Makers of solar modules solder the ribbons in each junction box while the module stands on the line. By hand this is slow, hot and uneven. We build small industrial robots and sell them through dealers, who fit them to their customers' lines. We need a four-axis SCARA arm (two links that swing flat, and a shaft that lifts and turns) with its soldering head and a stand for the line's steel bridge. The stand may be welded on.

Modules stop within 5 mm of their place, so the head must find the terminals itself. Changing a battery must not lose the robot's zeros. The controller is a separate cabinet.

We are a machining and sheet metal shop and buy in castings and mouldings. Tooling may cost €150,000 in all. One fitter with hand tools assembles a robot in one eight-hour shift.

| Need | Target or limit |
|---|---|
| Reach; payload with head | 700 mm; 6 kg |
| Terminals | pairs 78 mm apart, up to 15 mm below the box rim |
| Line of boxes | 470 mm from the shoulder axis, up to 430 mm to either side |
| Terminal height | 107 mm below the bridge top; some modules 50 mm lower |
| Lift above terminals | at least 100 mm |
| Tip position | within 0.3 mm |
| Soldering force | 30 to 40 N, shared by both tips |
| Move of 860 mm between boxes | 1 s at most |
| Stop or power loss, air still on | load stays up, hot tips leave the work |
| Stand | at most 300 mm deep; clears a duct 150 x 50 mm |
| Mass; height above bridge | 40 kg; 1,000 mm |
| Robot foot | four bolts on a 150 mm square |
| Supply | 200 V, 800 W of motors; air at 5 bar |
| Hand pull | 100 N on the main cable run, 20 N on the head's leads |
| Volume; works cost without controller | 1,000 a year; €5,000 |

**Design reasoning**

**What the row of boxes asks of the arm**

The shoe sits beside the shaft, 32 mm along the row and 30 mm across it. To solder the farthest box the shaft must stand 462 mm to the side and 440 mm out, which is 638 mm from the shoulder. The reach of 700 mm covers that.

I split it into links of 425 and 275 mm. Two links of 350 mm would reach as far, but the payload's inertia at the elbow grows with the square of the outer link, by 62%. They would also reach closer in, where there are no boxes.

**Turning 94° in under a second**

Between the outermost boxes the shoulder turns 94°. With the arm stretched I estimate 4 kg m² at the shoulder, from 7.5 kg of outer arm at about 0.53 m, an ample 3 kg of shaft and head at 0.7 m, and the inner link. A rated 62 N m gives 62 / 4 = 15.5 rad/s², so the move takes 2 x √(1.64 / 15.5) = 0.65 s.

The gear must have almost no play: one arc minute is 0.2 mm at 700 mm. A planetary gearhead with three would already miss the 0.3 mm. Both joints therefore get strain wave units with crossed roller bearings:

- **Shoulder:** size 25, 80 to 1, with a 400 W servo. The motor gives 1.27 x 80 x 0.75 = 76 N m, so the reducer's 62 N m is the limit.
- **Elbow:** size 20, 50 to 1, with 200 W, rated 24 N m and 55 N m at peak. Braking the shoulder asks about 26 N m of it for a moment.

**An inner link that does not twist**

With the elbow bent, the soldering force twists the inner link. An open channel with 4.5 mm walls has a torsion constant of about 6,000 mm⁴. Closed to a box of about 100 x 43 mm it has 4 x 4,300² x 4.5 / 286, or 1.2 million. The link is therefore a closed casting round a sand core, which is shaken out through three 36 mm holes in its floor.

**One shaft that lifts and turns**

A lifting slide with a turning motor at the tool would put motors at the end of the arm. A ball screw spline, 20 mm across with a 20 mm lead, lets both 100 W servos stand about 80 mm from the elbow.

- **Lift:** a 36 to 54 tooth belt turns the screw nut. The thrust is 0.32 x 1.5 x 2π / 0.02 x 0.87 = 131 N. Payload and shaft weigh 6.6 kg, or 65 N.
- **Stroke:** 200 mm, of which 122 lie above the terminals and 78 below.
- **Turning:** 15.7 to 1 in two belts over a countershaft. One belt with a 14-tooth pulley would need a wheel of 220 teeth, 210 mm across at 3 mm pitch, in a nose 120 mm wide.

At 9 N m the second belt pulls 9 / 0.035 = 257 N of the 270 it may carry. The first pulls about 80 N of 81, so the controller must hold the peak there. When the shaft turns, the lift motor has to follow, or the shaft climbs.

**Pressing two tips equally**

The lift axis could press the tips itself, but screw friction would blur the force. A 16 mm air slide sets it by pressure: 201 mm² x 0.2 MPa x 0.85 = 34 N at 2 bar. The moving parts weigh 4 N, so the tips press with 38 N. The lift goes 3 mm below first touch, so that the piston bears on the work and not on its end stop.

The shoe rocks ±1.5° on a shoulder screw, and so shares the force. Its tips stand 18 mm below its body, which leaves 3 mm above the rim of a 15 mm box. A camera with a ring lamp finds the terminals. It looks down 123 mm along the row from the tips and 88 mm nearer the robot. Beyond about 365 mm on one side the arm cannot reach far enough out to bring it over a box, so there the head turns half round first.

**What a stop leaves hanging**

The lift brake holds 0.32 x 1.5 x 2π / 0.02 = 150 N against 65 N. That alone is not enough, because the load could spiral the shaft down through the locked nut with 65 x 0.02 / 2π = 0.2 N m. The turning motor therefore has a brake too, good for 5 N m at the shaft. The air valve springs back and lifts the shoe with 29 N against its 4 N.

**Cast, cut or turned at 1,000 a year**

The base milled from a solid 197 x 174 x 180 mm would start as 16.7 kg of aluminium. Pressure dies would strain the tooling budget, and a sand core would not survive them. Base, inner link and arm frame are therefore gravity die cast in A356, with at least 1° of draft and 1 mm of stock on machined faces.

The cost aim decides more:

- The large pulleys are turned from ready-toothed 6061 bar, so no teeth are cut here.
- Motor plates and the camera, lamp and cable brackets are cut and bent sheet.
- The cover is the one moulding, in PC-ABS.
- Cables go round the joints, because hollow reducers cost more.

**Standing over the duct**

Two 60 mm square tubes under a 10 mm plate leave a tunnel 180 wide and 60 high. The stand is 252 mm deep. A welded, painted stand is not flat enough for the base, so a milled 25 mm adapter plate carries its bolts and dowels. In steel it would weigh 7.5 kg more and bring the whole to 42 kg, so it is 6061.

**Cables over the top**

A 34 mm conduit rises from the base's deck and lands on the elbow axis, where the elbow's swing only twists it. Loose leads run from a panel on the arm to the head. They limit the shaft's turn to -360° and +30°, counted from square with the shoe 130 mm to one side of the row's middle. Boxes 140 to 350 mm to the other side need up to +33°. There the controller turns the shaft the long way round, to -327°, which the leads allow. The camera finds these boxes at -356° to -346°, so the long turn falls in the arm's swing from box to box. A full turn in 0.65 s asks 2 x 360 / 0.65 = 1,108° a second of the shaft's 2,000. With all 1.6 kg of the head taken at 150 mm, it asks 60 rad/s² x 0.036 kg m² = 2.2 N m of the rated 4.5.

**Building and servicing**

1. Stand, base and shoulder drive, then the inner link, elbow reducer and arm frame.
2. The elbow motor with its flange, which later lifts out while the reducer stays.
3. The spline nut from below, countershaft, small motors and belts, then the shaft from above.
4. The harness, made on a bench and changed whole, with its panel; then the cover, slipped over the conduit's free end, that end into the base, and the head.

The battery board has two cell plugs. The new cell goes in before the old one comes out.

**Check against the brief**

| Target | Verdict |
|---|---|
| Reach, row of boxes | met: 700 mm, 638 needed; boxes that ask for +33° of turn are soldered at -327° |
| Payload 6 kg | lift met: 131 N of thrust for 65 N; off-centre loads on the shaft to be tested |
| Terminal pairs and depth | met: tips 78 mm apart, 18 mm long |
| Lift; lower modules | met: 122 mm up, 78 down |
| Finding the terminals; tip position 0.3 mm | to be tested; the last boxes on one side need the head turned round, and there are no encoders after the gears |
| Force 30 to 40 N | 38 N worked out; to be tested |
| Move in 1 s | 0.65 s estimated; to be tested |
| Stop or power loss | met while air is on |
| Stand and duct | met: 252 mm; 180 x 60 mm |
| Mass | met: 34.5 kg, estimated |
| Height | met: about 820 mm at the middle of the row, and by estimate 880 mm with the arm swung back, when the conduit arches higher |
| Foot, supply | met: 150 mm square; 800 W at 200 V, air at 5 bar |
| Hand pulls | to be tested; panel legs 183 MPa, clip post's stud 150 MPa |
| Battery change | met: two plugs |
| Eight-hour assembly | to be tested |
| Works cost, tooling | not costed; castings, pulley bar, sheet parts and outside cables serve them, but quotes must be added up against €5,000 and €150,000 before release |

Three risks remain. The slide lifts the tips only 12 mm while soldering, so the lift axis must clear the box before the arm swings. If the air fails, the shoe stays down, hot, on the module; when the slide's switch doesn't report it raised within 0.5 s, where 12 mm at 200 mm/s take 0.06 s, the controller therefore cuts the shoe's heat and raises the lift axis. After a stop or power loss the lift motor is dead, so if the air is gone too, the shoe cools on the module until it is lifted by hand. After a stop the release button frees the shaft for that; after a power loss it has no 24 V, and only the slide can be pushed up, by 12 mm. This stays open: either an air reservoir with a check valve goes in ahead of the head's valve, which isn't in the model yet, or the buyer must accept the damage to a module, and that answer isn't in yet. Shoulder and elbow have no brakes and can be pushed by hand after a stop. The shoulder may turn at up to 375° a second, or 6.5 rad/s, and would run on, so the controller shorts both motors' windings at every stop or power loss, through relays that close without current; how far the arm still swings from top speed with full payload has to be measured, and the dealers set their guards by it. The model that follows leaves the controller out, and the robot can't be released until a trial has shown that the controller does both.

design.py (build123d, millimetres) builds the pieces and their assembly, and ends with product, the parts list, where each made piece names the folder of its shop programs. Its other words: bodies: what moves as one, the first standing still; joins: how the copies of a body hold; joints: a tree, each at 0 in the pose drawn; after: joints that move first; holds_by: the pair that keeps a setting, or hand, or load; stops: copies that meet at the end of a range; couples: gears, screws, belts and cables; cables: drawn only; order: each copy with the way it comes from, and how far; show: about six seconds of the product at work; stands: false if it is held, hung or bolted down; mounted: what a wall, door or bench holds; in_place: wound, tied or threaded where it sits; yearly: how many are made in a year; spec: the ratings, loads, sizes and flows of such a product; drives: what moves each axis; tools: tool points with their payload; unit: two parts of one bought reducer or screw. Part 1 of 4:

FILE: design.py
import functools
import math
from types import SimpleNamespace as Sizes

from build123d import *


# ---- Axes and pose. Heights are above the bridge that the riser stands on.
INNER, OUTER = 425, 275
J1_POSE, J2_POSE = -41, -103
J1_LIMIT, J2_LIMIT, J4_LIMIT = 132, 150, 360
STROKE, STROKE_UP, OVERRUN = 200, 122, 3  # the buffers meet this far past either end of the stroke
FOOT_Z, LINK_Z, ARM_Z = 95, 290, 350
DRAFT, STOCK, CAST_FILLET = 1, 1, 1.5  # of the castings: degrees, metal left for machining, inside corners
SHEET = 2  # rear panel and screw cover
LEAD_IN = 0.5
EDGE_BREAK = LEAD_IN  # chamfer of the cut edges that a hand meets
PITCH = {3: 0.5, 4: 0.7, 5: 0.8, 6: 1, 8: 1.25, 10: 1.5}  # ISO coarse threads
CLEAR = {3: 3.4, 4: 4.5, 5: 5.5, 6: 6.6, 8: 9, 10: 10.5}
FIT, TIGHT = 0.02, 0.01  # play of a spigot in its H7 bore; interference of a bearing's ring
DOWEL_TRAVEL = 1  # a dowel that only clocks a piece meets a slot, which is this much longer than wide


def circle_of(count, pcd, start=0, at=(0, 0)):
    return [polar(pcd / 2, start + k * 360 / count, at) for k in range(count)]


def polar(r, angle, at=(0, 0)):
    return at[0] + r * math.cos(math.radians(angle)), at[1] + r * math.sin(math.radians(angle))


def grid(xs, ys):
    return [(x, y) for x in xs for y in ys]


def both(v):
    return -v, v


# ---- Stand
RISER_X, RISER_L, RISER_W, RISER_T, RISER_R = -28, 300, 252, 10, 4
TUBE, TUBE_WALL, CAP_T = 60, 4, 3  # walls
VENT = 4  # lets the air out while the caps are welded on
TUBE_X = [RISER_X + s for s in both((RISER_L - TUBE) / 2)]
ADAPTER_X, ADAPTER_L, ADAPTER_W, ADAPTER_R = -32.5, 265, 220, 5
ADAPTER_T = FOOT_Z - TUBE - RISER_T
ADAPTER_BOLTS, ADAPTER_SINK_D, ADAPTER_SINK = grid([ADAPTER_X + s for s in both(120)], both(92)), 15, 9

# ---- Base, from the underside of its foot under J1
BASE_R, BASE_BACK, BASE_H, DECK_T = 61.5, -131, 180, 13
BASE_KNEE, BASE_NECK = 79, -113  # the back leans forward from this height to this x
FOOT_FRONT, FOOT_W, FOOT_T, FOOT_R = 66, 174, 12, 12
FOOT_BOLTS, FOOT_DOWELS, DOWEL = grid((-100, 50), both(75)), grid([-25], both(75)), 6  # 150 mm square
FOOT_THREAD, DOWEL_SEAT = 18.5, 12  # in the adapter plate
BASE_WALL, DECK_BORE, WINDOW_W, WINDOW_Z = 6, 84, 90, 60
CONDUIT_X, CONDUIT_D, CONDUIT_THREAD, CONDUIT_PITCH = -109, 34, 32, 1.5
FITTING_AF, FITTING_SINK, FORK_T, FORK_ROOM, NUT_H = 38, 7, 5, 46, 6  # the conduit's fitting slides into a fork of the deck from the rear
STOP_D, STOP_H, STOP_SEAT, J1_STOP_R, J1_STOP_ANGLE = 22, 14, 4, 79, 150  # the stops meet 2 degrees past either joint's limit
STOP_SCREW, STOP_BOSS_H, J2_STOP_R = 10, 22, 136
DECK_STOPS = [polar(J1_STOP_R, a) for a in both(J1_STOP_ANGLE)]
# Rear panel: places are (y, z)
REAR_W, REAR_Z, CHEEK_L, CHEEK_Z, CHEEK_NOTCH = 85, (45, 179), 72, (65, 163), (-90, 152)
REAR_SCREWS = grid(both(30), (52, 173.5))
REAR_SOCKETS, REAR_DSUB, REAR_DATA, REAR_EARTH = grid(both(18), [86]), (-11, 136), (24, 138), (0, 67)
REAR_UNIONS = grid((18, -18, 0), [116])
SOCKET_THREAD, DATA_THREAD, UNION_THREAD, BUTTON_THREAD, LAMP_THREAD = 24, 16, 12, 12, 8
DSUB_CUT, DSUB_BACK, DSUB_SHELL, DSUB_SCREWS, DSUB_HOLE = (28.8, 11.4), (27.5, 10.7), (24.6, 7.9), 33.3, 3.2  # D-sub, shell size A, IEC 60807-3
DSUB_FLANGE, DSUB_POST_H, DSUB_EAR, TAG_T, TAG_L = 1, 6, 1.5, 0.8, 12  # jack posts, the plug's ears and the earth tags
BOARD_L, BOARD_W, BOARD_T, BOARD_HOLES, SPACER_D, SPACER_L = 56, 42, 1.6, grid(both(24), both(17)), 4.2, 8
CELL_PLUGS, BACKUP_PLUG = grid([19], both(8)), (-17, 0)  # on the battery board; the new cell goes into the free plug before the old one is pulled
BATTERY_BOARD_AT, CELL_AT, HOLDER_SCREWS = (-86, 105), (-70, 105), both(33)  # (x, z) on the cheeks

# ---- Strain wave units, from the mounting face toward the output
GEAR1 = Sizes(od=107, pcd=96, screw=4, body=86, spigot=85, body_h=31, out_h=36, out_d=66, floor=22, cup=63.5, hub=16, top=7, bolt=8, bolt_pcd=42, ring_in=75, ring_out=56, ratio=80)
GEAR2 = Sizes(od=93, pcd=82, screw=3, body=72, spigot=70, body_h=23, out_h=28, out_d=56, floor=16.5, cup=50.8, hub=17.5, top=5, bolt=6, bolt_pcd=32, ring_in=60, ring_out=45, ratio=50)
GEAR_SCREWS, GEAR_BOLTS, GEAR_FLANGE, GEAR_SPIGOT = 12, 8, 10, 3
GEAR_RECESS, INPUT_CORD = GEAR_SPIGOT + 0.15, 1.6  # the flange seats first; the O-ring in the spigot's end bridges the room, squeezed by 19%
CORD, GROOVE_W, GROOVE_H, SEAL_W, SEAL_H = 1.5, 2, 1.15, 4, 1.5
WASHER_D, WASHER_T, WASHER_SCREWS = 30, 2.5, circle_of(3, 21, 60)

# ---- Servo motors, from the flange face along the shaft
FRAME60 = Sizes(side=60, corner=80, flange=8, pcd=70, screw=5, holes=4, spigot=50, spigot_h=3, shaft=14, shaft_l=30, drum=30, cap=28)
FRAME40 = Sizes(side=40, corner=54, flange=5, pcd=46, screw=4, holes=2, spigot=30, spigot_h=2.5, shaft=8, shaft_l=25, drum=18, cap=25)
J1_MOTOR_L, J2_MOTOR_L, SMALL_MOTOR_L, BRAKE_L, PLUG_L = 80, 60, 55, 30, 10
KEY_W, KEY_L, KEY_Z = 5, 18, 19  # DIN 6885
FLANGE1_D, FLANGE1_RIM = 110, 8
FLANGE1_ROOM = 56
FLANGE1_H = FRAME60.shaft_l - GEAR1.top
FLANGE2_D, FLANGE2_T, FLANGE2_SPIGOT = 94, 9, 5
FLANGE2_SCREWS, FLANGE2_HEADS = circle_of(4, GEAR2.pcd, 15), 6.5  # it lifts off over the reducer's screws, with the motor and the wave generator
GEAR1_Z = FOOT_Z + BASE_H + FLANGE1_RIM
DECK_EARTH = polar(GEAR1.pcd / 2, 165)  # between two of the reducer's screws

# ---- Inner link, from the underside of its shoulder hub
LINK_H, LINK_HUB_R, LINK_R, LINK_WAIST, LINK_EDGE = 55, 60, 53, 140, 2.5
ARCH, ARCH_X = 7, (45, 70, 330, 385)
RIB_T, HUB_RIBS = 4, range(0, 360, 60)  # tie the shoulder's hub to its drum
CORE_X, PRINT_D, PRINTS = (45, 385), 36, grid((135, 230, 320), [0])  # the core is held and shaken out through holes in the floor
LINK_STOP_ANGLES = (0, -22, 22)  # a further stop in an outer hole takes that angle off one end of J1's range
LINK_STOPS = [polar(J1_STOP_R, a) for a in LINK_STOP_ANGLES]
LINK_WALL, LINK_TOP, WEB_T, PILOT = 4.5, 5, 10, 3
LINK_DRUMS = [(2 * (LINK_HUB_R - LINK_WALL), (0, 0)), (2 * (LINK_R - LINK_WALL), (INNER, 0))]  # bore and centre of each hub's rim
SEAT1, SEAT2 = GEAR1_Z + GEAR1.out_h - LINK_Z, ARM_Z - GEAR2.out_h - LINK_Z
WELL1_D, WELL2_D, HUB1_D, SINK2_D, SINK2, HEADS2_D = 70, 78, 92, 96, 6.5, 46
ELBOW_HOLD = circle_of(2, 67, 90, (INNER, 0))  # two M4 screws hold the elbow's end down while its seat is bored
LID_D, LID_SCREWS = 92, circle_of(4, 81, 45)  # flush cover over the shoulder's screws

# ---- Outer arm, from its underside on J2
ARM_R, NOSE_R, ARM_H, ARM_EDGE = 68.5, 60, 72, 3
ARM_WALL, FLOOR_T = 6, 5
PAD_Z, PAD_D, PAD_BORE, BOSS_D, SPOT_D, SHELF_Z = 16, 100, 56, 13, 16, 36
NOSE_BORE, NOSE_PAD_D, NOSE_PAD_Z = 70, 96, 7
QUILL_AT = (OUTER, 0)
HOUSING_SCREWS = circle_of(4, 85)
POST_ANGLES, POST_R, CARRIER_Z = (40, 110, -110, -40), 45, 71
CARRIER_SCREWS = [polar(POST_R, a) for a in POST_ANGLES]
FLANK = math.degrees(math.asin((ARM_R - NOSE_R) / OUTER))
LUG_W, LUG_T, LUG_H, LUG_SCREW_Z, LUG_PLAY, LUG_HOLE = 14, 8, 14, 7, 0.5, 5
LUGS = [(215, 90 - FLANK), (0, 135), (0, -135), (215, FLANK - 90)]  # place along the arm, and the way each faces
LEG_SCREWS, LEG_Y, LEG_W, FOOT_PLATE_W, LEG_TOE, LEG_LIP = grid(both(9), both(53)), 39, 52, 30, 59, 21
LEG_T, LEG_EARTH = 4, (0, 135)  # legs and user panel bear a pull on the conduit; the earth screw is at (x, z)
BRAKE_BOARD_Z, SUPPLY_PLUG, COIL_PLUGS, BUTTON_PLUG, LAMP_PLUG = 155, (-12, 11), grid((-6, -14), [-11]), (4, -11), (14, -11)

# ---- Belts and their pulleys
# HTD 3M and 5M, ISO 13050: the belt's back and land from its pitch line, half a tooth (along the belt, depth), and the pulley's groove
HTD3 = Sizes(pitch=3, back=0.8, land=0.38, tooth=[(0.35, 1.15), (0.85, 0.55), (1, 0)], groove=1.28, groove_r=0.9, tip=0.25)
HTD5 = Sizes(pitch=5, back=1.17, land=0.57, tooth=[(0.58, 1.94), (1.4, 0.95), (1.65, 0)], groove=2.16, groove_r=1.53, tip=0.43)
BELT3 = Sizes(form=HTD3, big=54, small=36, teeth=177, width=9)
BELT4A = Sizes(form=HTD3, big=80, small=16, teeth=112, width=9)  # J4's peak pulls it with 80 N; its working pull is 81
BELT4B = Sizes(form=HTD5, big=44, small=14, teeth=74, width=15)  # J4's peak pulls it with 257 N; its working pull is 270
PULLEY_HUB, PULLEY_FLANGE, PULLEY_PLAY = 7.5, 1.2, 1.3


def pitch_r(belt, teeth):
    return teeth * belt.form.pitch / (2 * math.pi)


def tip_r(belt, teeth):
    return pitch_r(belt, teeth) - belt.form.land


def centres(belt):
    r1, r2 = pitch_r(belt, belt.big), pitch_r(belt, belt.small)
    rest = belt.teeth * belt.form.pitch - math.pi * (r1 + r2)
    return (rest + math.sqrt(rest**2 - 8 * (r1 - r2) ** 2)) / 4


MOTOR_Y = 23
COUNTER_AT = (OUTER - centres(BELT4B), 0)
BELT3_ANGLE = 180 - math.degrees(math.asin(MOTOR_Y / centres(BELT3)))
BELT4_ANGLE = 180 + math.degrees(math.asin(MOTOR_Y / centres(BELT4A)))
MOTOR3_AT, MOTOR4_AT = polar(centres(BELT3), BELT3_ANGLE, QUILL_AT), polar(centres(BELT4A), BELT4_ANGLE, COUNTER_AT)
# The motors' aluminium plates lie on milled bosses of the frame, which is their heat sink
PLATE3_Z, PLATE4_Z, PLATE_T, PLATE_BEND, PLATE_POSTS, PLATE_SLIDE = 85, 71, 6, 9, [(-30, 13), (-12, 28), (18, 28)], 4
PLATE_OUTLINE = [(-22, -22), (22, -22), (28, 21), (28, 34), (-25, 34), (-25, 19.5), (-39, 19.5), (-39, 6.5), (-22, -3)]
TAB_X, TAB_Y, TAB_L, JACK_Z, JACK_L = -41, (22.5, 34), 22, -15, 30
POST_Y, POST_THREAD = 57.5, 11  # above the rim the bosses keep inside the cover
POSTS3 = [(MOTOR3_AT[0] + x, MOTOR3_AT[1] + y) for x, y in PLATE_POSTS]
POSTS4 = [(MOTOR4_AT[0] + x, MOTOR4_AT[1] - y) for x, y in PLATE_POSTS]
# The countershaft's block is a C with a bearing in each arm. Its web stands between the belt's runs, so the belt slips off over its foot
BLOCK_X, BLOCK_L, BLOCK_T, BLOCK_EDGE, BLOCK_R, BLOCK_SCREW_Y, BLOCK_SPOT_L = (-21, 26), 102, 13, 2, 6.5, 45, 5
BLOCK_FOOT_D, BLOCK_WEB_X, BLOCK_WEB_W, BLOCK_JAW_W, BLOCK_JAW_Z = 30, 14.5, 20, 50, (13, 43)
# A lip hangs behind each of its two bosses, with a jack screw that draws the belt tight
LIP, LIP_Z, BLOCK_JACK_Z, BLOCK_JACK_L = 10, 24, 29.5, 20
BLOCK_JACKS = grid(both((BLOCK_L - LIP) / 2), [BLOCK_JACK_Z])  # (y, z)
BEARING = Sizes(bore=10, od=22, width=6, flange=25, lip=1.5)  # F6900
LOW_BEARING = Sizes(bore=7, od=22, width=7, flange=25, lip=1.5)  # F627
COUNTER_COLLAR_Z, COUNTER_COLLAR_D, COUNTER_END, COUNTER_FLOAT, COUNTER_KEY, COUNTER_KEY_L = 40, 13.5, 6, 0.2, 3, 8
BLOCK_LOW = COUNTER_END + LOW_BEARING.lip + COUNTER_FLOAT
COUNTER_PULLEY_Z, WHEEL_SPARE = SHELF_Z + BLOCK_T + BEARING.lip, 1.2


def belt_z(hub_end, belt):
    return hub_end - PULLEY_HUB - PULLEY_FLANGE - (belt.width + PULLEY_PLAY) / 2


BELT3_Z, BELT4A_Z, BELT4B_Z = belt_z(PLATE3_Z, BELT3), belt_z(PLATE4_Z, BELT4A), belt_z(COUNTER_COLLAR_Z, BELT4B)
COUNTER_TOP, COUNTER_TURN = 63, 135  # the pinion's set screws face the open side of the block

# ---- Ball screw spline 20 x 20
QUILL_D, QUILL_BORE, QUILL_L, QUILL_Z, LEAD, BALL_R, TRACKS, QUILL_END = 20, 14, 500, 86, 20, 1.5, (45, 135, 225, 315), 40
QUILL_FLAT, QUILL_FLAT_Z = 9, (10, 20)  # sets the tool's zero
NUT = Sizes(body=48, flange=64, flange_t=6, pcd=56, holes=6, face=40, recess=25, body_h=15, thread=11)  # both nuts
SCREW_NUT_L, SPLINE_NUT_L, SLEEVE_D, WIPER_L = 45, 59, 34, 19
SCREW_NUT_Z, SCREW_FLANGE_Z, SPLINE_NUT_Z, SPLINE_FLANGE_Z = 92, 111, -5, -16  # pulley faces and flange seats
SCREW_NUT_BOLTS, SPLINE_NUT_BOLTS, PULLEY_BORE, PULLEY_SPIGOT = circle_of(4, 31, 45), circle_of(4, 30), 21.5, 1.5
HOUSING_FLANGE_D, HOUSING_FLANGE_T, HOUSING_SPIGOT, HOUSING_ROOM, HOUSING_MOUTH = 94, 5, 4, 65, 36
HOUSING_STEPS = [(22, -45), (28, -39), (28, -32), (38, -28)]  # (r, z)
CARRIER_D, CARRIER_T, CARRIER_PILOT, CARRIER_TUBE, CARRIER_ROOM, CARRIER_GAP = 102, 8, 79, 70, 60, 66
COLLAR_D, COLLAR_H, SLIT, PINCH_X, PINCH_SEAT, PINCH_SINK = 37, 12, 1.6, 14.7, 4, 8
BUFFER_D, BUFFER_H = 30, 6
LOW_COLLAR_Z = ARM_Z + SPLINE_NUT_Z - SPLINE_NUT_L - WIPER_L - STROKE_UP - OVERRUN - BUFFER_H - COLLAR_H
TOP_COLLAR_Z = ARM_Z + SCREW_NUT_Z + SCREW_NUT_L + STROKE - STROKE_UP + OVERRUN + BUFFER_H
COLLAR_SET, COLLAR_SET_L = 5, 10  # the top collar's set screw enters a hole in the quill's wall, so that it cannot slip off

# ---- Arm cover, from the frame's rim on J2
COVER_INSET, COVER_WALL, COVER_H, COVER_EDGE = 3, 2.5, 139, 4
SHOULDER = [(345, 59), (200, 80), (100, 115)]  # (x, z) of the sweeping shoulder line
BROW_X, BROW_R, CROWN_BACK, BACK_DROP = 86, 12, -34, (-80, 121)
CROWN_HALF, CHEEK_FACET = 50, (80, 85)  # half the crown's width; (y, z) that the side facet runs to
TOWER_FOOT_Z, TOWER_FOOT_X, TOWER_FOOT_HALF, TOWER_TOP_X, TOWER_TOP_HALF, TOWER_SPREAD = 56, 283, 22, 135, 29, 17
TURRET_H, TURRET_R, TURRET_TAPER = 120, 23.5, 5.5
TURRET_BLEND = 1.5  # at its foot, outside and inside
GATE_X, GATE_POCKET_W, GATE_SINK = 110, 4, 1  # the cover's gate is under its rim, and a pocket in the frame's rim takes the vestige
PANEL_OUTLINE = [(-30, -36), (88, -36), (122, -25), (122, 25), (88, 36), (-30, 36)]
PANEL_LAP, PANEL_Z, PANEL_SCREWS = 3, 203.5, grid(both(19), both(28))
PANEL_UNIONS, PANEL_DSUB = grid([109], (17.5, -17.5, 0)), (66, -19)
PANEL_DATA, PANEL_BUTTON, PANEL_LAMP = (38, 0), (36, -24), (33, 26)  # behind the small motors, with room below for their tags and wires
PANEL_POST, PANEL_POST_L, PANEL_CLIP_D, PANEL_CLIP_ANGLE = (84, -3), 40, 12, -55  # a clip takes the bundle's pull off the plugs

# ---- Head, on the quill's axis and square to the module
CLAMP_D, CLAMP_H, CLAMP_FLANGE_D, CLAMP_FLANGE_T, CLAMP_TURN = 38, 44, 60, 8, 180
CLAMP_PINCH_Z, CLAMP_BOLTS, CLAMP_CROSS_Z = (20, 35), circle_of(4, 49, 45), 9  # a cross slit frees the jaws from the flange
CLAMP_SET_ANGLE, CLAMP_SET_Z = J1_POSE + J2_POSE, CLAMP_FLANGE_T + sum(QUILL_FLAT_Z) / 2  # a set screw on the quill's flat
CLAMP_SPIGOT, CLAMP_SPIGOT_H, CLAMP_PIN = 24, 3, (0, 24.5)
PIN, PIN_L, PIN_OUT = 4, 12, 4  # the dowels that locate each piece of the head on the next
TOOL_T = 8
TOOL_TOP = QUILL_Z - CLAMP_FLANGE_T
TOOL_Z = TOOL_TOP - TOOL_T
TOOL_OUTLINE = [(-42, -34), (20, -48), (56, -48), (56, 22), (16, 52), (16, 104), (-42, 104)]
BRACKET_T, BRACKET_R = 4, 5
CAMERA_AT, CAMERA_SIDE, CAMERA_Z, CAMERA_L, LENS_D, LENS_L = (-91, 58), 29, 88, 42, 28, 46
CAMERA_BRACKET_W, CAMERA_BRACKET_X, CAMERA_BRACKET_TOP = 40, -24, 126
CAMERA_FEET, CAMERA_PINS, CAMERA_SCREWS = grid([-33], (52, 64)), grid([-33], (43, 73)), grid((48, 68), (98, 118))  # (x, y) and (y, z)
STAY_Y, STAY_W, STAY_X, STAY_TOP, HEAD_CLIP_Z, HEAD_CLIP_D = 95, 18, (-16, -74.5), 168, 160, 14  # the bracket that holds the bundle where it drops to the head
STAY_FEET = grid((-35, -22), [STAY_Y])
LAMP_D, LAMP_BORE, LAMP_H, LAMP_Z, LAMP_SCREWS = 70, 36, 18, -2, circle_of(4, 54, 45, CAMERA_AT)
LAMP_BRACKET_Y, LAMP_BRACKET_X, LAMP_FEET = (18, 98), (-14, -45, -128), grid([-28], (28, 88))
VALVE_AT, VALVE, VALVE_SCREWS = (-4, 76), (18, 50, 16), grid([-4], (64, 88))
SLIDE_X, SLIDE_BACK, SLIDE_W, SLIDE_D, SLIDE_Z, SLIDE_STROKE, PISTON_D, TABLE_T = 32, -8, 40, 24, (-9, 59), 15, 16, 6
PORT, PORT_DEPTH, PORT_STUD, END_ROOM = 5, 5, 4, 3  # the M5 ports of valve and slide, the fittings' threads in them, and the room at each end of the cylinder
VALVE_INLET = (VALVE_AT[1], TOOL_TOP + VALVE[2] / 2)  # (y, z); the regulator is screwed into it
REGULATOR = Sizes(body=14, body_l=28, knob=11, knob_l=10, arm=11, arm_z=12, arm_l=20, tube=6)
THROTTLE = Sizes(body=9, body_l=16, knob=6, knob_l=8, arm=8, arm_z=9.5, arm_l=18, tube=4)  # a speed controller in each port of the slide
SWITCH_AT, SWITCH_L, SWITCH_W, SWITCH_H, SWITCH_LUG, SWITCH_THREAD = (-15, 18), 24, 7, 5, 2.5, 7  # (y, z) of its screw; it senses the raised piston's magnet
HANGER_W, HANGER_T = 48, 10
HANGER_BOLTS, SLIDE_SCREWS = grid((37, 50), [SLIDE_BACK + HANGER_T / 2]), grid([SLIDE_X + s for s in both(14)], (5, 45))
HANGER_PINS, SLIDE_PINS = grid((18, 43.5), [SLIDE_BACK + HANGER_T / 2]), grid([SLIDE_X], (5, 45))
TABLE_Y, SHOE_L, SHOE_W, SHOE_Z, SHOE_TIP = SLIDE_BACK - SLIDE_D - TABLE_T, 90, 16, (-89, -71), -107
TIP_SPAN, TIP_ROOT, TIP_END = 78, 8, 5  # the tips reach 18 down into the junction box
SLIDE_RESERVE = 3  # for soldering J3 stands this much below first touch, so that the piston bears on the work and not on the end of its stroke
HOLDER_T, HOLDER_HALF = 8, [(17, 8), (17, -30), (10, -42), (10, -58), (28, -70), (28, -88)]  # half its outline: (x, z)
TABLE_SCREWS, TABLE_PINS = grid([SLIDE_X + s for s in both(9)], (0, -20)), grid([SLIDE_X], (0, -20))
# The shoe rocks on a shoulder screw, so that its tips share the force; two pins in wide holes limit it
ROCKER_AT, ROCKER_D, ROCKER_THREAD, ROCKER_PLAY, ROCKER_ARM, ROCKER_HOLE = (SLIDE_X, -80), 6, 5, 0.1, 19, 5
ROCKER_PINS = grid([SLIDE_X + s for s in both(ROCKER_ARM)], [ROCKER_AT[1]])
ROCKER_LIMIT = round(math.degrees((ROCKER_HOLE - PIN) / 2 / ROCKER_ARM), 1)


# ================================================================ features
def shape(points, plane=Plane.XY, r=0):
    """A polygon, with its corners rounded."""
    with BuildSketch(plane) as s:
        with BuildLine():
            Polyline(points, close=True)
        make_face()
        if r:
            fillet(s.vertices(), r)
    return s.sketch


def oblong(x0, x1, y0, y1, r=0, plane=Plane.XY):
    return shape([(x0, y0), (x1, y0), (x1, y1), (x0, y1)], plane, r)


def discs(d, places, plane=Plane.XY):
    with BuildSketch(plane) as s, Locations(*places):
        Circle(d / 2)
    return s.sketch


def slots(length, width, places, plane=Plane.XY, angle=0):
    with BuildSketch(plane) as s, Locations(*places):
        SlotCenterToCenter(length, width, rotation=angle)
    return s.sketch


def hexagon(af, z=0):
    with BuildSketch(Plane.XY.offset(z)) as s:
        RegularPolygon(af / 2, 6, major_radius=False, rotation=30)
    return s.sketch


def stadium(r0, r1, length, z, straight=0):
    """Two circles joined by their tangents; the second runs on straight."""
    a = math.degrees(math.acos((r0 - r1) / length))
    p, q = polar(r0, a), polar(r1, a, (length, 0))
    end = length + straight
    with BuildSketch(Plane.XY.offset(z)) as s:
        with BuildLine():
            ThreePointArc(p, (-r0, 0), (p[0], -p[1]))
            if straight:
                for side in both(1):
                    Polyline((p[0], side * p[1]), (length + r1 / math.tan(math.radians(90 - (90 - a) / 2)), side * r1), (end, side * r1))
                ThreePointArc((end, r1), (end + r1, 0), (end, -r1))
            else:
                Line(p, q)
                Line((p[0], -p[1]), (q[0], -q[1]))
                ThreePointArc(q, (end + r1, 0), (q[0], -q[1]))
        make_face()
        if straight:
            fillet(s.vertices().filter_by_position(Axis.X, length, length + r1), 10 * r0)
    return s.sketch


def folded(path, t, plane, r=None):
    """The edge of a sheet that is bent along this middle line; the inside radius is its thickness unless given."""
    with BuildSketch(plane) as s:
        with BuildLine():
            FilletPolyline(path, radius=(r or t) + t / 2)
        trace(line_width=t)
    return s.sketch


def level(z):
    return Plane.XY.offset(z)


def rise(sketch, amount, taper=0, mode=Mode.ADD):
    extrude(sketch, amount, dir=(0, 0, 1), mode=mode) if not taper else add(drafted(sketch, amount, taper), mode=mode)


def drafted(sketch, amount, taper):
    """A sketch drawn up (or down) along z, narrowing by the draft angle."""
    faces = [f if f.normal_at().Z * amount > 0 else -f for f in sketch.faces()]
    return [Solid.extrude_taper(f, (0, 0, amount), taper) for f in faces]


def turned(profile, mode=Mode.ADD):
    revolve(shape(profile, Plane.XZ), Axis.Z, mode=mode)


def rod(d, z0, z1, places=((0, 0),), plane=Plane.XY, mode=Mode.ADD):
    extrude(discs(d, places, plane.offset(z0)), z1 - z0, dir=plane.z_dir, mode=mode)


def bore(d, z0, z1, places=((0, 0),), plane=Plane.XY):
    rod(d, z0, z1, places, plane, Mode.SUBTRACT)


def block(x0, x1, y0, y1, z0, z1, r=0, mode=Mode.ADD):
    rise(oblong(x0, x1, y0, y1, r, level(z0)), z1 - z0, mode=mode)


def cone(d0, d1, z0, z1, places=((0, 0),), plane=Plane.XY, mode=Mode.ADD):
    if z1 < z0:
        d0, d1, z0, z1 = d1, d0, z1, z0
    add([Solid.make_cone(d0 / 2, d1 / 2, z1 - z0, Plane(plane.from_local_coords((x, y, z0)), z_dir=plane.z_dir)) for x, y in places], mode=mode)


def holes(steps, face, way, places, plane=Plane.XY):
    """Stepped holes from their (diameter, depth) corners; they go along the plane's normal or (way < 0) against it."""
    outline = [(0, 0), *((d / 2, depth) for d, depth in steps)] + [(0, steps[-1][1])] * (steps[-1][0] > 0)
    tool = Solid.revolve(shape(outline, Plane.XZ).face(), 360, Axis.Z)
    add([Plane(plane.from_local_coords((x, y, face)), plane.x_dir, plane.z_dir * math.copysign(1, way)) * tool for x, y in places], mode=Mode.SUBTRACT)


def seat(d, mouth, floor, at=(0, 0)):
    """A bore with a lead-in at its mouth."""
    holes([(d + 2 * LEAD_IN, 0), (d, LEAD_IN), (d, abs(floor - mouth))], mouth, floor - mouth, [at])


def slot_ends(at, toward):
    """The centres of the ends of a dowel's slot, which points to the pin or spigot that locates the piece."""
    angle = math.degrees(math.atan2(toward[1] - at[1], toward[0] - at[0]))
    return [polar(s, angle, at) for s in both(DOWEL_TRAVEL / 2)]


def dowel_slot(d, z0, z1, at, toward, plane=Plane.XY):
    with BuildSketch(plane.offset(z0)) as s:
        SlotCenterPoint(at, slot_ends(at, toward)[0], d + FIT)
    extrude(s.sketch, z1 - z0, dir=plane.z_dir, mode=Mode.SUBTRACT)


def dowel_seats(d, z0, z1, places, plane=Plane.XY):
    """A round hole for the first of two dowels, and a slot for the second."""
    bore(d + FIT, z0, z1, places[:1], plane)
    dowel_slot(d, z0, z1, places[1], places[0], plane)


def drill_depth(d, depth):
    return depth + 2.5 * PITCH[d]


def blind(d, depth, drill, floor):
    """A tapped or reamed length, and under it the drill's, which ends in its point."""
    return [(d, 0), (d, depth), (drill, depth), (drill, floor), (0, floor + 0.3 * drill)]


def tapped(d, face, depth, places, plane=Plane.XY):
    """Blind tapped holes; a negative depth goes down."""
    holes(blind(d, abs(depth), d - PITCH[d], drill_depth(d, abs(depth))), face, depth, places, plane)


def hung(sketch, amount):
    """Takes from a room what hangs from its roof."""
    rise(sketch, -amount, DRAFT, Mode.SUBTRACT)


def edges_at(part, z):
    return part.edges().filter_by(lambda e: abs(e.bounding_box().min.Z - z) < 0.01 and abs(e.bounding_box().max.Z - z) < 0.01)


def break_edges(part):
    """Chamfers the outlines of the lowest and the highest face."""
    faces = part.faces().sort_by(Axis.Z)
    chamfer(faces[0].outer_wire().edges() + faces[-1].outer_wire().edges(), EDGE_BREAK)


def break_mouths(d, face, way, places):
    """Chamfers the mouths of holes that go up from a face or (way < 0) down."""
    holes([(d + 2 * EDGE_BREAK, 0), (d - 2 * EDGE_BREAK, 2 * EDGE_BREAK)], face, way, places)


def creases(part, hollow=False):
    """The edges at which two faces meet at an angle, or only the inside corners among them."""
    normals = {}
    for f in part.faces():
        for e in f.edges():
            normals.setdefault(e, []).append(f.normal_at(e @ 0.5))
    return [e for e, n in normals.items() if len(n) == 2 and n[0].get_angle(n[1]) > 3 and not (hollow and n[0].cross(n[1]).dot(e % 0.5) > 0)]


ACROSS = Plane((0, 0, 0), (1, 0, 0), (0, -1, 0))  # places are (x, z); depth runs toward -y
ALONG = Plane.YZ  # places are (y, z); depth runs toward +x


# ================================================================ stand
def make_riser_tube():
    with BuildPart() as p:
        extrude(oblong(*both(TUBE / 2), *both(TUBE / 2), 2 * TUBE_WALL, ACROSS), RISER_W / 2 - CAP_T, both=True)
        extrude(oblong(*both(TUBE / 2 - TUBE_WALL), *both(TUBE / 2 - TUBE_WALL), TUBE_WALL, ACROSS), RISER_W, both=True, mode=Mode.SUBTRACT)
        bore(VENT, -TUBE / 2, 0)
    return p.part


def make_riser_cap():
    with BuildPart() as p:
        block(*both(TUBE / 2), *both(TUBE / 2), 0, CAP_T, TUBE_WALL)
    return p.part


def riser_outline():
    return oblong(RISER_X - RISER_L / 2, RISER_X + RISER_L / 2, *both(RISER_W / 2), RISER_R)


def make_riser_top():
    with BuildPart() as p:
        rise(riser_outline(), RISER_T)
        break_edges(p)
        bore(8, 0, RISER_T, ADAPTER_BOLTS)
    return p.part


def adapter_outline():
    return oblong(ADAPTER_X - ADAPTER_L / 2, ADAPTER_X + ADAPTER_L / 2, *both(ADAPTER_W / 2), ADAPTER_R)


def make_adapter_plate():
    with BuildPart() as p:
        rise(adapter_outline(), ADAPTER_T)
        break_edges(p)
        bore(CLEAR[8], 0, ADAPTER_T, ADAPTER_BOLTS)
        bore(ADAPTER_SINK_D, ADAPTER_T - ADAPTER_SINK, ADAPTER_T, ADAPTER_BOLTS)
        break_mouths(ADAPTER_SINK_D, ADAPTER_T, -1, ADAPTER_BOLTS)
        tapped(8, ADAPTER_T, -FOOT_THREAD, FOOT_BOLTS)
        holes(blind(DOWEL, DOWEL_SEAT, DOWEL - 0.2, DOWEL_SEAT + 1), ADAPTER_T, -1, FOOT_DOWELS)
    return p.part


# ================================================================ base
def base_body(wall, top):
    """The round-fronted column, open to the rear."""
    r = BASE_R - wall
    with BuildPart() as p:
        rise(stadium(r, r, BASE_H, -STOCK).moved(Location((-BASE_H, 0))), top + STOCK, DRAFT)
    return p.part


def base_back(wall=0):
    """All that lies behind the leaning back; with a wall, behind its inner face."""
    ledge = BASE_H - DECK_T
    line = [(BASE_BACK, -9), (BASE_BACK, BASE_KNEE), (BASE_NECK, ledge - 0.6), (BASE_BACK, ledge), (BASE_BACK, BASE_H + 9)]
    if wall:
        line = [(BASE_BACK + wall - 1, -9), (BASE_BACK + wall + 1, BASE_KNEE), (BASE_NECK + wall + 5, BASE_H + 9)]
    with BuildPart() as p:
        extrude(shape([*line, (-2 * BASE_H, BASE_H + 9), (-2 * BASE_H, -9)], ACROSS), FOOT_W, both=True)
    return p.part


def base_window():
    ledge = BASE_H - DECK_T
    with BuildPart() as p:
        loft([oblong(*both(WINDOW_W / 2 - s), WINDOW_Z + s, ledge - 0.4 - s, 4, ALONG.offset(x)) for x, s in ((BASE_BACK - 1, 0), (BASE_BACK + 39, 1.4))])
    return p.part


def base_room():
    with BuildPart() as p:
        add(base_body(BASE_WALL, BASE_H - DECK_T))
        add(base_back(BASE_WALL), mode=Mode.SUBTRACT)
        fillet(p.edges().filter_by(lambda e: e.center().Z > 0), 3)
        for x, y in DECK_STOPS:
            hung(slots(2 * STOP_D, STOP_D + 1, [(x, y + math.copysign(STOP_D, y))], level(BASE_H), 90), STOP_BOSS_H)
    return p.part


@functools.cache
def cast_base():
    with BuildPart() as p:
        add(base_body(0, BASE_H + STOCK))
        rise(oblong(-2 * BASE_H, FOOT_FRONT, *both(FOOT_W / 2), FOOT_R, level(-STOCK)), FOOT_T + STOCK, 2 * DRAFT)
        block(-BASE_H + FOOT_R, BASE_H, -BASE_H, BASE_H, -BASE_H, 2 * BASE_H, mode=Mode.INTERSECT)
        fillet(edges_at(p, FOOT_T).filter_by(lambda e: e.center().X > BASE_BACK), 1.8)
        add(base_back(), mode=Mode.SUBTRACT)
        add(base_room(), mode=Mode.SUBTRACT)
        add(base_window(), mode=Mode.SUBTRACT)
        cone(DECK_BORE - 3, DECK_BORE - 4, BASE_H - DECK_T - 1, BASE_H + STOCK, mode=Mode.SUBTRACT)
    return p.part


FORK_Z = BASE_H - FITTING_SINK - FORK_T


def fork(width, z):
    """A slot from the conduit's place out through the back."""
    return slots(width, width, [(CONDUIT_X - width / 2, 0)], level(z))


def make_base():
    with BuildPart() as p:
        add(cast_base())
        block(-BASE_H, BASE_H, -BASE_H, BASE_H, 0, BASE_H, mode=Mode.INTERSECT)
        seat(DECK_BORE, BASE_H, BASE_H - DECK_T - 2)
        bore(GEAR1.screw, BASE_H - DECK_T - 2, BASE_H, [*circle_of(GEAR_SCREWS, GEAR1.pcd), DECK_EARTH])
        rise(fork(CONDUIT_THREAD + 0.4, FORK_Z), FORK_T + FITTING_SINK, mode=Mode.SUBTRACT)
        rise(fork(FORK_ROOM, FORK_Z - NUT_H), NUT_H, mode=Mode.SUBTRACT)
        block(2 * BASE_BACK, CONDUIT_X + FORK_ROOM / 2, *both(FITTING_AF / 2 + 0.2), BASE_H - FITTING_SINK, BASE_H, 8, Mode.SUBTRACT)
        break_edges(p)
        bore(STOP_SCREW, BASE_H - STOP_BOSS_H, BASE_H, DECK_STOPS)
        bore(CLEAR[8], 0, FOOT_T, FOOT_BOLTS)
        bore(DOWEL + FIT, 0, FOOT_T, FOOT_DOWELS)
        bore(4, BASE_BACK, BASE_BACK + 8, [s for s in REAR_SCREWS if s[1] < WINDOW_Z], ALONG)
        tapped(4, BASE_BACK, 9.5, [s for s in REAR_SCREWS if s[1] > WINDOW_Z], ALONG)
    return p.part


def rear_path():
    x, y = BASE_BACK - SHEET / 2, (REAR_W - SHEET) / 2
    return [(BASE_BACK + CHEEK_L, -y), (x, -y), (x, y), (BASE_BACK + CHEEK_L, y)]


def dsub_screws(at):
    return [(at[0] + s, at[1]) for s in both(DSUB_SCREWS / 2)]


def dee(size, plane, at=(0, 0), r=2.5):
    """The outline of a D-sub's shell, whose sides lean 10 degrees."""
    wide, half = size[0] / 2 - r + r / math.tan(math.radians(40)), size[1] / 2
    narrow = wide - size[1] * math.tan(math.radians(10))
    return shape([(at[0] + x, at[1] + y) for x, y in ((-wide, half), (-narrow, -half), (narrow, -half), (wide, half))], plane, r)


BATTERY_BOARD_SCREWS = [(BATTERY_BOARD_AT[0] + w, BATTERY_BOARD_AT[1] + l) for l, w in BOARD_HOLES]
CELL_SCREWS = [(CELL_AT[0], CELL_AT[1] + s) for s in HOLDER_SCREWS]


def make_rear_panel():
    face, flat = BASE_BACK - SHEET, REAR_W / 2 - 3 * SHEET
    with BuildPart() as p:
        rise(folded(rear_path(), SHEET, level(CHEEK_Z[0])), CHEEK_Z[1] - CHEEK_Z[0])
        extrude(oblong(-flat, flat, *REAR_Z, 3, ALONG.offset(face)), SHEET, dir=(1, 0, 0))
        for d, places in ((CLEAR[4], REAR_SCREWS), (SOCKET_THREAD + 0.4, REAR_SOCKETS), (DATA_THREAD + 0.4, [REAR_DATA]), (UNION_THREAD + 0.4, REAR_UNIONS),
                          (DSUB_HOLE, dsub_screws(REAR_DSUB)), (4, [REAR_EARTH])):
            bore(d, face, BASE_BACK, places, ALONG)
        extrude(dee(DSUB_CUT, ALONG.offset(face), REAR_DSUB), SHEET, dir=(1, 0, 0), mode=Mode.SUBTRACT)
        block(CHEEK_NOTCH[0], 0, *both(REAR_W), CHEEK_NOTCH[1], BASE_H, mode=Mode.SUBTRACT)  # clears the bosses of the stops
        bore(SPACER_D, 0, -REAR_W, BATTERY_BOARD_SCREWS, ACROSS)
        bore(SPACER_D, 0, REAR_W, CELL_SCREWS, ACROSS)
    return p.part


def make_board():
    with BuildPart() as p:
        block(*both(BOARD_L / 2), *both(BOARD_W / 2), 0, BOARD_T)
        bore(3.2, 0, BOARD_T, BOARD_HOLES)
    return p.part


def make_battery_board():
    return make_board()


def make_brake_board():
    return make_board()


# ================================================================ shoulder and elbow
def chamfered(points, *corners, size=LEAD_IN):
    """A turned profile with lead-ins at the corners of these numbers."""
    out = []
    for k, p in enumerate(points):
        if k in corners:
            for q in (points[k - 1], points[(k + 1) % len(points)]):
                out.append(tuple(a + (b - a) * size / math.dist(p, q) for a, b in zip(p, q)))
        else:
            out.append(p)
    return out


def shoulder_flange_profile():
    """From the reducer's seat down to the motor's."""
    spigot, pilot, top, step = (DECK_BORE - FIT) / 2, FRAME60.spigot / 2, GEAR1.spigot / 2, -GEAR_RECESS
    return chamfered([(spigot, -FLANGE1_H), (spigot, -FLANGE1_RIM), (FLANGE1_D / 2, -FLANGE1_RIM), (FLANGE1_D / 2, 0), (top, 0), (top, step), (FLANGE1_ROOM / 2, step),
                      (FLANGE1_ROOM / 2, -GEAR1.hub - 1), (pilot, -GEAR1.hub - 1), (pilot, -FLANGE1_H)], 0, 3, 4, 9)


def make_shoulder_motor_flange():
    with BuildPart() as p:
        turned(shoulder_flange_profile())
        bore(CLEAR[GEAR1.screw], -FLANGE1_RIM, 0, circle_of(GEAR_SCREWS, GEAR1.pcd))
        tapped(FRAME60.screw, -FLANGE1_H, 10, motor_holes(FRAME60))
    return p.part


def elbow_flange_profile():
    spigot, pilot = (PAD_BORE - FIT) / 2, FRAME60.spigot / 2
    return chamfered([(spigot, -FLANGE2_SPIGOT), (spigot, 0), (FLANGE2_D / 2, 0), (FLANGE2_D / 2, FLANGE2_T), (pilot, FLANGE2_T), (pilot, -FLANGE2_SPIGOT)], 0, 3, 4)


def make_elbow_motor_flange():
    with BuildPart() as p:
        turned(elbow_flange_profile())
        bore(FLANGE2_HEADS, 0, FLANGE2_T, circle_of(GEAR_SCREWS, GEAR2.pcd))
        bore(CLEAR[4], 0, FLANGE2_T, FLANGE2_SCREWS)
        bore(FRAME60.screw, 0, FLANGE2_T, motor_holes(FRAME60))
    return p.part


def make_generator_washer():
    with BuildPart() as p:
        rod(WASHER_D, 0, WASHER_T)
        bore(CLEAR[4], 0, WASHER_T)
        bore(CLEAR[3], 0, WASHER_T, WASHER_SCREWS)
    return p.part


def link_outline(inset, z):
    return stadium(LINK_HUB_R - inset, LINK_R - inset, LINK_WAIST, z, INNER - LINK_WAIST)


def link_body(wall, top, edge):
    with BuildPart() as p:
        rise(link_outline(wall, -STOCK), top + STOCK, DRAFT)
        fillet(edges_at(p, top), edge)
    return p.part


def link_arch():
    with BuildPart() as p:
        extrude(shape([(ARCH_X[0] - (ARCH_X[1] - ARCH_X[0]), -ARCH), (ARCH_X[1], ARCH), (ARCH_X[2], ARCH), (2 * ARCH_X[3] - ARCH_X[2], -ARCH)], ACROSS), 2 * LINK_HUB_R, both=True)
    return p.part


@functools.cache
def link_core():
    """The closed room between the two drums, which makes the link stiff in torsion, with its prints."""
    roof, floor = LINK_H - LINK_TOP, ARCH + LINK_WALL
    with BuildSketch(level(floor)) as plan:
        add(link_outline(LINK_WALL, 0))
        add(oblong(CORE_X[0], CORE_X[1], *both(LINK_HUB_R)), mode=Mode.INTERSECT)
        add([discs(2 * LINK_HUB_R - 1, [(0, 0)]), discs(2 * LINK_R - 1, [(INNER, 0)])], mode=Mode.SUBTRACT)
        fillet([v for v in plan.vertices() if round(v.X, 2) in CORE_X], 4)
    with BuildPart() as p:
        rise(plan.sketch, roof - floor, DRAFT)
        fillet(edges_at(p, roof) + edges_at(p, floor), 2)
        for angle in LINK_STOP_ANGLES:
            rise(slots(STOP_D, STOP_D + 1, [polar(J1_STOP_R - STOP_D / 2, angle)], angle=angle), STOP_BOSS_H, DRAFT, Mode.SUBTRACT)
        rod(PRINT_D, -PRINT_D / 2, floor, PRINTS)
    return p.part


@functools.cache
def cast_inner_link():
    roof, elbow, hub_z = LINK_H - LINK_TOP, [(INNER, 0)], SEAT1 - PILOT
    drum1, drum2 = (d for d, centre in LINK_DRUMS)
    with BuildPart() as drum:
        cone(drum1, drum1 - 2 * roof * math.tan(math.radians(DRAFT)), -STOCK, roof)
        cone(HUB1_D - 2, HUB1_D, hub_z, roof, mode=Mode.SUBTRACT)
        for angle in HUB_RIBS:
            hung(oblong(HUB1_D / 2 - RIB_T, LINK_HUB_R, *both(RIB_T / 2 + 0.4), 0, level(roof)).rotate(Axis.Z, angle), roof - hub_z - RIB_T)
    with BuildPart() as p:
        add(link_body(0, LINK_H, LINK_EDGE))
        add(link_arch(), mode=Mode.SUBTRACT)
        cone(STOP_D, STOP_D + 1, -STOCK, ARCH + 1, LINK_STOPS)
        add(drum.part, mode=Mode.SUBTRACT)
        cone(drum2, drum2 - 1, -STOCK, SEAT2 - WEB_T - STOCK, elbow, mode=Mode.SUBTRACT)
        cone(GEAR1.out_d - 3, GEAR1.out_d - 3.5, hub_z, SEAT1 - STOCK, mode=Mode.SUBTRACT)
        cone(WELL2_D, WELL2_D + 1, SEAT2 + PILOT, LINK_H, elbow, mode=Mode.SUBTRACT)
        cone(GEAR2.out_d - 3.5, GEAR2.out_d - 3, SEAT2 + STOCK, SEAT2 + PILOT, elbow, mode=Mode.SUBTRACT)
        fillet(creases(p.part, hollow=True), CAST_FILLET)
        add(link_core(), mode=Mode.SUBTRACT)
    return p.part


def make_inner_link():
    elbow = (INNER, 0)
    with BuildPart() as facing:  # the faced rims of both hubs are the datum of both seats
        block(-INNER, 2 * INNER, -INNER, INNER, -STOCK, EDGE_BREAK)
        rise(link_outline(0, EDGE_BREAK), -EDGE_BREAK, 45, Mode.SUBTRACT)
    with BuildPart() as p:
        add(cast_inner_link())
        add(facing.part, mode=Mode.SUBTRACT)
        for d, centre in LINK_DRUMS:
            break_mouths(d, 0, 1, [centre])
        seat(GEAR1.out_d, SEAT1 - PILOT, SEAT1)
        bore(WELL1_D, SEAT1 + WEB_T, LINK_H)
        bore(CLEAR[GEAR1.bolt], SEAT1, LINK_H, circle_of(GEAR_BOLTS, GEAR1.bolt_pcd))
        seat(LID_D + 0.6, LINK_H, LINK_H - SHEET)
        tapped(3, LINK_H - SHEET, -7, LID_SCREWS)
        seat(GEAR2.out_d, SEAT2 + PILOT, SEAT2, elbow)
        seat(SINK2_D, LINK_H, LINK_H - SINK2, elbow)
        bore(HEADS2_D, 0, SEAT2 - WEB_T, [elbow])
        bore(CLEAR[GEAR2.bolt], 0, SEAT2, circle_of(GEAR_BOLTS, GEAR2.bolt_pcd, 0, elbow))
        bore(CLEAR[4], 0, SEAT2 + PILOT, ELBOW_HOLD)
        bore(STOP_SCREW, 0, STOP_BOSS_H, LINK_STOPS)
    return p.part


def make_screw_cover():
    with BuildPart() as p:
        rod(LID_D, 0, SHEET)
        bore(CLEAR[3], 0, SHEET, LID_SCREWS)
    return p.part


# ================================================================ outer arm
def arm_body(wall, floor, edge):
    with BuildPart() as p:
        rise(stadium(ARM_R - wall, NOSE_R - wall, OUTER, ARM_H), floor - ARM_H, DRAFT)
        fillet(edges_at(p, floor), edge)
    return p.part


def lug_plane(x, angle, rim=0):
    """On the cover's outer face at one of its screws; z points out of it."""
    lean = math.radians(DRAFT)
    r = ARM_R - COVER_INSET - x * math.sin(math.radians(FLANK)) - LUG_SCREW_Z * math.tan(lean)
    return Plane((*polar(r, angle, (x, 0)), rim + LUG_SCREW_Z), (*polar(1, angle + 90), 0), (*polar(math.cos(lean), angle), math.sin(lean)))


def pilaster(at, angle, top, width=BOSS_D):
    """A boss that is tied to the wall or pad which lies at this angle from it."""
    grow = (top - FLOOR_T + 1) * math.tan(math.radians(DRAFT))
    return drafted(slots(4 * BOSS_D, width + 2 * grow, [polar(2 * BOSS_D, angle, at)], level(FLOOR_T - 1), angle), top - FLOOR_T + 1, DRAFT)


BLOCK_SCREWS = grid([COUNTER_AT[0]], both(BLOCK_SCREW_Y))
MOTOR_SEATS = [(POSTS3, PLATE3_Z), (POSTS4, PLATE4_Z)]

GATE_AT = polar(ARM_R - COVER_INSET - COVER_WALL / 2 - GATE_X * math.sin(math.radians(FLANK)), FLANK - 90, (GATE_X, 0))


def gate_pocket():
    """Open to the inside of the frame."""
    with BuildPart() as p:
        rise(slots(ARM_WALL, GATE_POCKET_W, [polar(ARM_WALL / 2, FLANK + 90, GATE_AT)], level(ARM_H), FLANK + 90), -GATE_SINK, 10 * DRAFT)
    return p.part


@functools.cache
def cast_arm_frame():
    pads = PAD_Z + STOCK
    with BuildPart() as room:
        add(arm_body(ARM_WALL, FLOOR_T, 3))
        cone(PAD_D + 1, PAD_D, 0, pads, mode=Mode.SUBTRACT)
        cone(NOSE_PAD_D + 1, NOSE_PAD_D, 0, NOSE_PAD_Z, [QUILL_AT], mode=Mode.SUBTRACT)
        for x, y in (POSTS3[0], POSTS4[0]):
            add(pilaster((x, y), math.degrees(math.atan2(-y, -x)), pads, BOSS_D + 6), mode=Mode.SUBTRACT)
        cone(STOP_D - 1, STOP_D - 2, 0, STOP_BOSS_H, [(J2_STOP_R, 0)], mode=Mode.SUBTRACT)
        for posts, z in MOTOR_SEATS:
            for at in posts[1:]:
                add(pilaster(at, math.copysign(90, at[1]), z + STOCK), mode=Mode.SUBTRACT)
        for at in BLOCK_SCREWS:
            add(pilaster(at, math.copysign(90, at[1]), SHELF_Z + STOCK), mode=Mode.SUBTRACT)
        for x, y in LEG_SCREWS:
            add(pilaster((x, y + math.copysign(1, y)), math.copysign(90, y), SHELF_Z, BOSS_D - 2), mode=Mode.SUBTRACT)
        for angle in POST_ANGLES:
            add(pilaster(polar(POST_R, angle, QUILL_AT), angle, ARM_H), mode=Mode.SUBTRACT)
    with BuildPart() as above_rim:
        for at in POSTS3[1:]:
            add(pilaster(at, 90, PLATE3_Z + STOCK))
        rise(oblong(0, OUTER, 0, POST_Y, 0, level(ARM_H)), LUG_H, DRAFT, Mode.INTERSECT)
    with BuildPart() as lugs:
        for x, angle in LUGS:
            at = lug_plane(x, angle).origin
            for low, top, out in ((FLOOR_T - 1, ARM_H, 0), (ARM_H - 1, ARM_H + LUG_H, -COVER_WALL - LUG_PLAY)):
                grow = (ARM_H + LUG_SCREW_Z - low) * math.tan(math.radians(DRAFT))
                plan = oblong(-COVER_WALL - LUG_T - grow, out + grow * bool(out), *both(LUG_W / 2 + grow), 1.5, level(low))
                rise(plan.moved(Location((at.X, at.Y, 0), angle)), top - low, DRAFT)
    with BuildPart() as p:
        add(arm_body(0, -STOCK, ARM_EDGE))
        add(room.part, mode=Mode.SUBTRACT)
        add([lugs.part, above_rim.part])
        for posts, z in MOTOR_SEATS:
            cone(BOSS_D + 2 * (z + STOCK) * math.tan(math.radians(DRAFT)), BOSS_D, 0, z + STOCK, posts[:1])
        cone(PAD_BORE - 4, PAD_BORE - 3, -STOCK, pads, mode=Mode.SUBTRACT)
        cone(NOSE_BORE - 3.5, NOSE_BORE - 3, -STOCK, NOSE_PAD_Z, [QUILL_AT], mode=Mode.SUBTRACT)
        clear_of_lugs = lambda e: all(math.dist(tuple(e.center())[:2], tuple(lug_plane(*lug).origin)[:2]) > 1.2 * LUG_W for lug in LUGS)
        fillet([e for e in creases(p.part, hollow=True) if clear_of_lugs(e) and e.center().Z < ARM_H - 1], CAST_FILLET)
        add(gate_pocket(), mode=Mode.SUBTRACT)
    return p.part


def make_arm_frame():
    with BuildPart() as p:
        add(cast_arm_frame())
        block(-OUTER, 2 * OUTER, -OUTER, OUTER, -STOCK, 0, mode=Mode.SUBTRACT)
        bore(FLANGE2_D + 1, PAD_Z, PAD_Z + STOCK)
        for posts, z in MOTOR_SEATS:
            block(posts[0][0] - BOSS_D, posts[2][0] + BOSS_D, *sorted((posts[0][1] / 2, math.copysign(POST_Y + 1, posts[0][1]))), z, z + STOCK, mode=Mode.SUBTRACT)
            tapped(5, z, -POST_THREAD, posts)
        for x, y in BLOCK_SCREWS:
            rise(slots(BLOCK_SPOT_L, SPOT_D, [(x, y)], level(SHELF_Z), 90), STOCK + CAST_FILLET, mode=Mode.SUBTRACT)
        seat(GEAR2.spigot, 0, GEAR_RECESS)
        seat(PAD_BORE, PAD_Z, 0)
        bore(CLEAR[GEAR2.screw], 0, PAD_Z, circle_of(GEAR_SCREWS, GEAR2.pcd))
        seat(NOSE_BORE, 0, NOSE_PAD_Z, QUILL_AT)
        bore(4, 0, NOSE_PAD_Z, [(OUTER + x, y) for x, y in HOUSING_SCREWS])
        bore(CARRIER_D + 1, CARRIER_Z, ARM_H, [QUILL_AT])
        bore(CARRIER_PILOT, CARRIER_Z - PILOT, ARM_H, [QUILL_AT])
        tapped(5, CARRIER_Z, -10, [(OUTER + x, y) for x, y in CARRIER_SCREWS])
        tapped(5, SHELF_Z, -13, BLOCK_SCREWS)
        tapped(4, SHELF_Z, -9.5, LEG_SCREWS)
        bore(4, 0, PAD_Z, FLANGE2_SCREWS)
        bore(STOP_SCREW, 0, STOP_BOSS_H, [(J2_STOP_R, 0)])
        for lug in LUGS:
            bore(4, -COVER_WALL - LUG_T - 1, 0, plane=lug_plane(*lug, ARM_H))
    return p.part


@functools.cache
def cover_body(w):
    """The cover's skin, or with w what lies that far inside it."""
    far = 2 * OUTER

    def inward(p, q):  # the line through p and q, moved w to its left
        n = Vector(p[1] - q[1], q[0] - p[0]).normalized() * w
        return [(p[0] + n.X, p[1] + n.Y), (q[0] + n.X, q[1] + n.Y)]

    spread, high = math.tan(math.radians(TOWER_SPREAD)), COVER_H - TOWER_FOOT_Z
    front = (TOWER_FOOT_X - TOWER_TOP_X) / high
    lean = (TOWER_FOOT_HALF + (TOWER_FOOT_X - TOWER_TOP_X) * spread - TOWER_TOP_HALF) / high

    def facet(*normal):  # a face of the tower, through its top front corner
        n = Vector(normal).normalized()
        return Plane(Vector(TOWER_TOP_X, math.copysign(TOWER_TOP_HALF, n.Y), COVER_H) - n * w, z_dir=n)

    with BuildPart() as tower:
        block(0, far, -far, far, 0, far)
        for plane in (facet(1, 0, front), facet(spread, 1, lean), facet(spread, -1, lean)):
            split(bisect_by=plane, keep=Keep.BOTTOM)
    with BuildSketch(ACROSS) as sweep_line:
        with BuildLine():
            ThreePointArc(*SHOULDER)
            brow = (2 * BROW_X - SHOULDER[2][0], 2 * COVER_H - SHOULDER[2][1])
            Polyline(SHOULDER[2], brow, (SHOULDER[0][0], brow[1]), SHOULDER[0])
        make_face()
        fillet(sweep_line.vertices().sort_by_distance((*SHOULDER[2], 0))[0], BROW_R)
        if w:
            offset(amount=w, kind=Kind.INTERSECTION)
    with BuildPart() as scoop:
        extrude(sweep_line.sketch, ARM_R + 9, both=True)
        add(tower.part, mode=Mode.SUBTRACT)
    with BuildPart() as p:
        rise(stadium(ARM_R - COVER_INSET - w, NOSE_R - COVER_INSET - w, OUTER, 0), COVER_H - w, DRAFT)
        a, b = inward(CHEEK_FACET, (2 * CROWN_HALF - CHEEK_FACET[0], 2 * COVER_H - CHEEK_FACET[1]))
        for side in both(1):
            extrude(shape([(side * a[0], a[1]), (side * b[0], b[1]), (side * a[0], b[1])], ALONG), far, both=True, mode=Mode.SUBTRACT)
        a, b = inward((2 * CROWN_BACK - BACK_DROP[0], 2 * COVER_H - BACK_DROP[1]), BACK_DROP)
        extrude(shape([a, b, (b[0], a[1])], ACROSS), far, both=True, mode=Mode.SUBTRACT)
        add(scoop.part, mode=Mode.SUBTRACT)
        fillet([e for e in creases(p.part) if e.center().Z > 1], COVER_EDGE / 2 if w else COVER_EDGE)
        foot, r = TOWER_FOOT_Z - 10, TURRET_R - w
        cone(2 * (r + (TURRET_H - foot) * math.tan(math.radians(TURRET_TAPER))), 2 * r, foot, TURRET_H + 0.01 * w, [QUILL_AT])
        fillet([e for e in creases(p.part) if foot < e.center().Z < TURRET_H - 1], TURRET_BLEND)
    return p.part


def cover_window():
    with BuildSketch(level(COVER_H - COVER_WALL - 0.2)) as s:
        add(shape(PANEL_OUTLINE))
        offset(amount=-PANEL_LAP)
        fillet(s.vertices(), 3)
    return s.sketch


@functools.cache
def moulded_arm_cover():
    with BuildPart() as p:
        add(cover_body(0))
        add(cover_body(COVER_WALL), mode=Mode.SUBTRACT)
        rise(cover_window(), 2 * COVER_WALL, mode=Mode.SUBTRACT)
    return p.part


def make_arm_cover():
    with BuildPart() as p:
        add(moulded_arm_cover())
        for lug in LUGS:
            bore(LUG_HOLE, -COVER_WALL - 1, 1, plane=lug_plane(*lug))
    return p.part


def leg_path():
    foot, top = SHELF_Z + LEG_T / 2, PANEL_Z - LEG_T / 2
    return [(LEG_TOE, foot), (LEG_Y, foot), (LEG_Y, top), (LEG_LIP, top)]


BRAKE_BOARD_SCREWS = [(w, BRAKE_BOARD_Z + l) for l, w in BOARD_HOLES]


def make_panel_leg():
    narrow, wide, knee = FOOT_PLATE_W / 2, LEG_W / 2, (SHELF_Z + 30, SHELF_Z + 70)
    half = [(narrow, 0), (narrow, knee[0]), (wide, knee[1]), (wide, PANEL_Z + 1)]
    with BuildPart() as p:
        extrude(folded(leg_path(), LEG_T, ALONG), wide, both=True)
        extrude(shape(half + [(-x, z) for x, z in half[::-1]], ACROSS), 2 * LEG_TOE, both=True, mode=Mode.INTERSECT)
        bore(CLEAR[4], SHELF_Z, SHELF_Z + LEG_T, [s for s in LEG_SCREWS if s[1] > 0])
        bore(4, PANEL_Z - LEG_T, PANEL_Z, [s for s in PANEL_SCREWS if s[1] > 0])
        bore(SPACER_D, 0, -LEG_TOE, BRAKE_BOARD_SCREWS, ACROSS)
        bore(4, 0, -LEG_TOE, [LEG_EARTH], ACROSS)
    return p.part
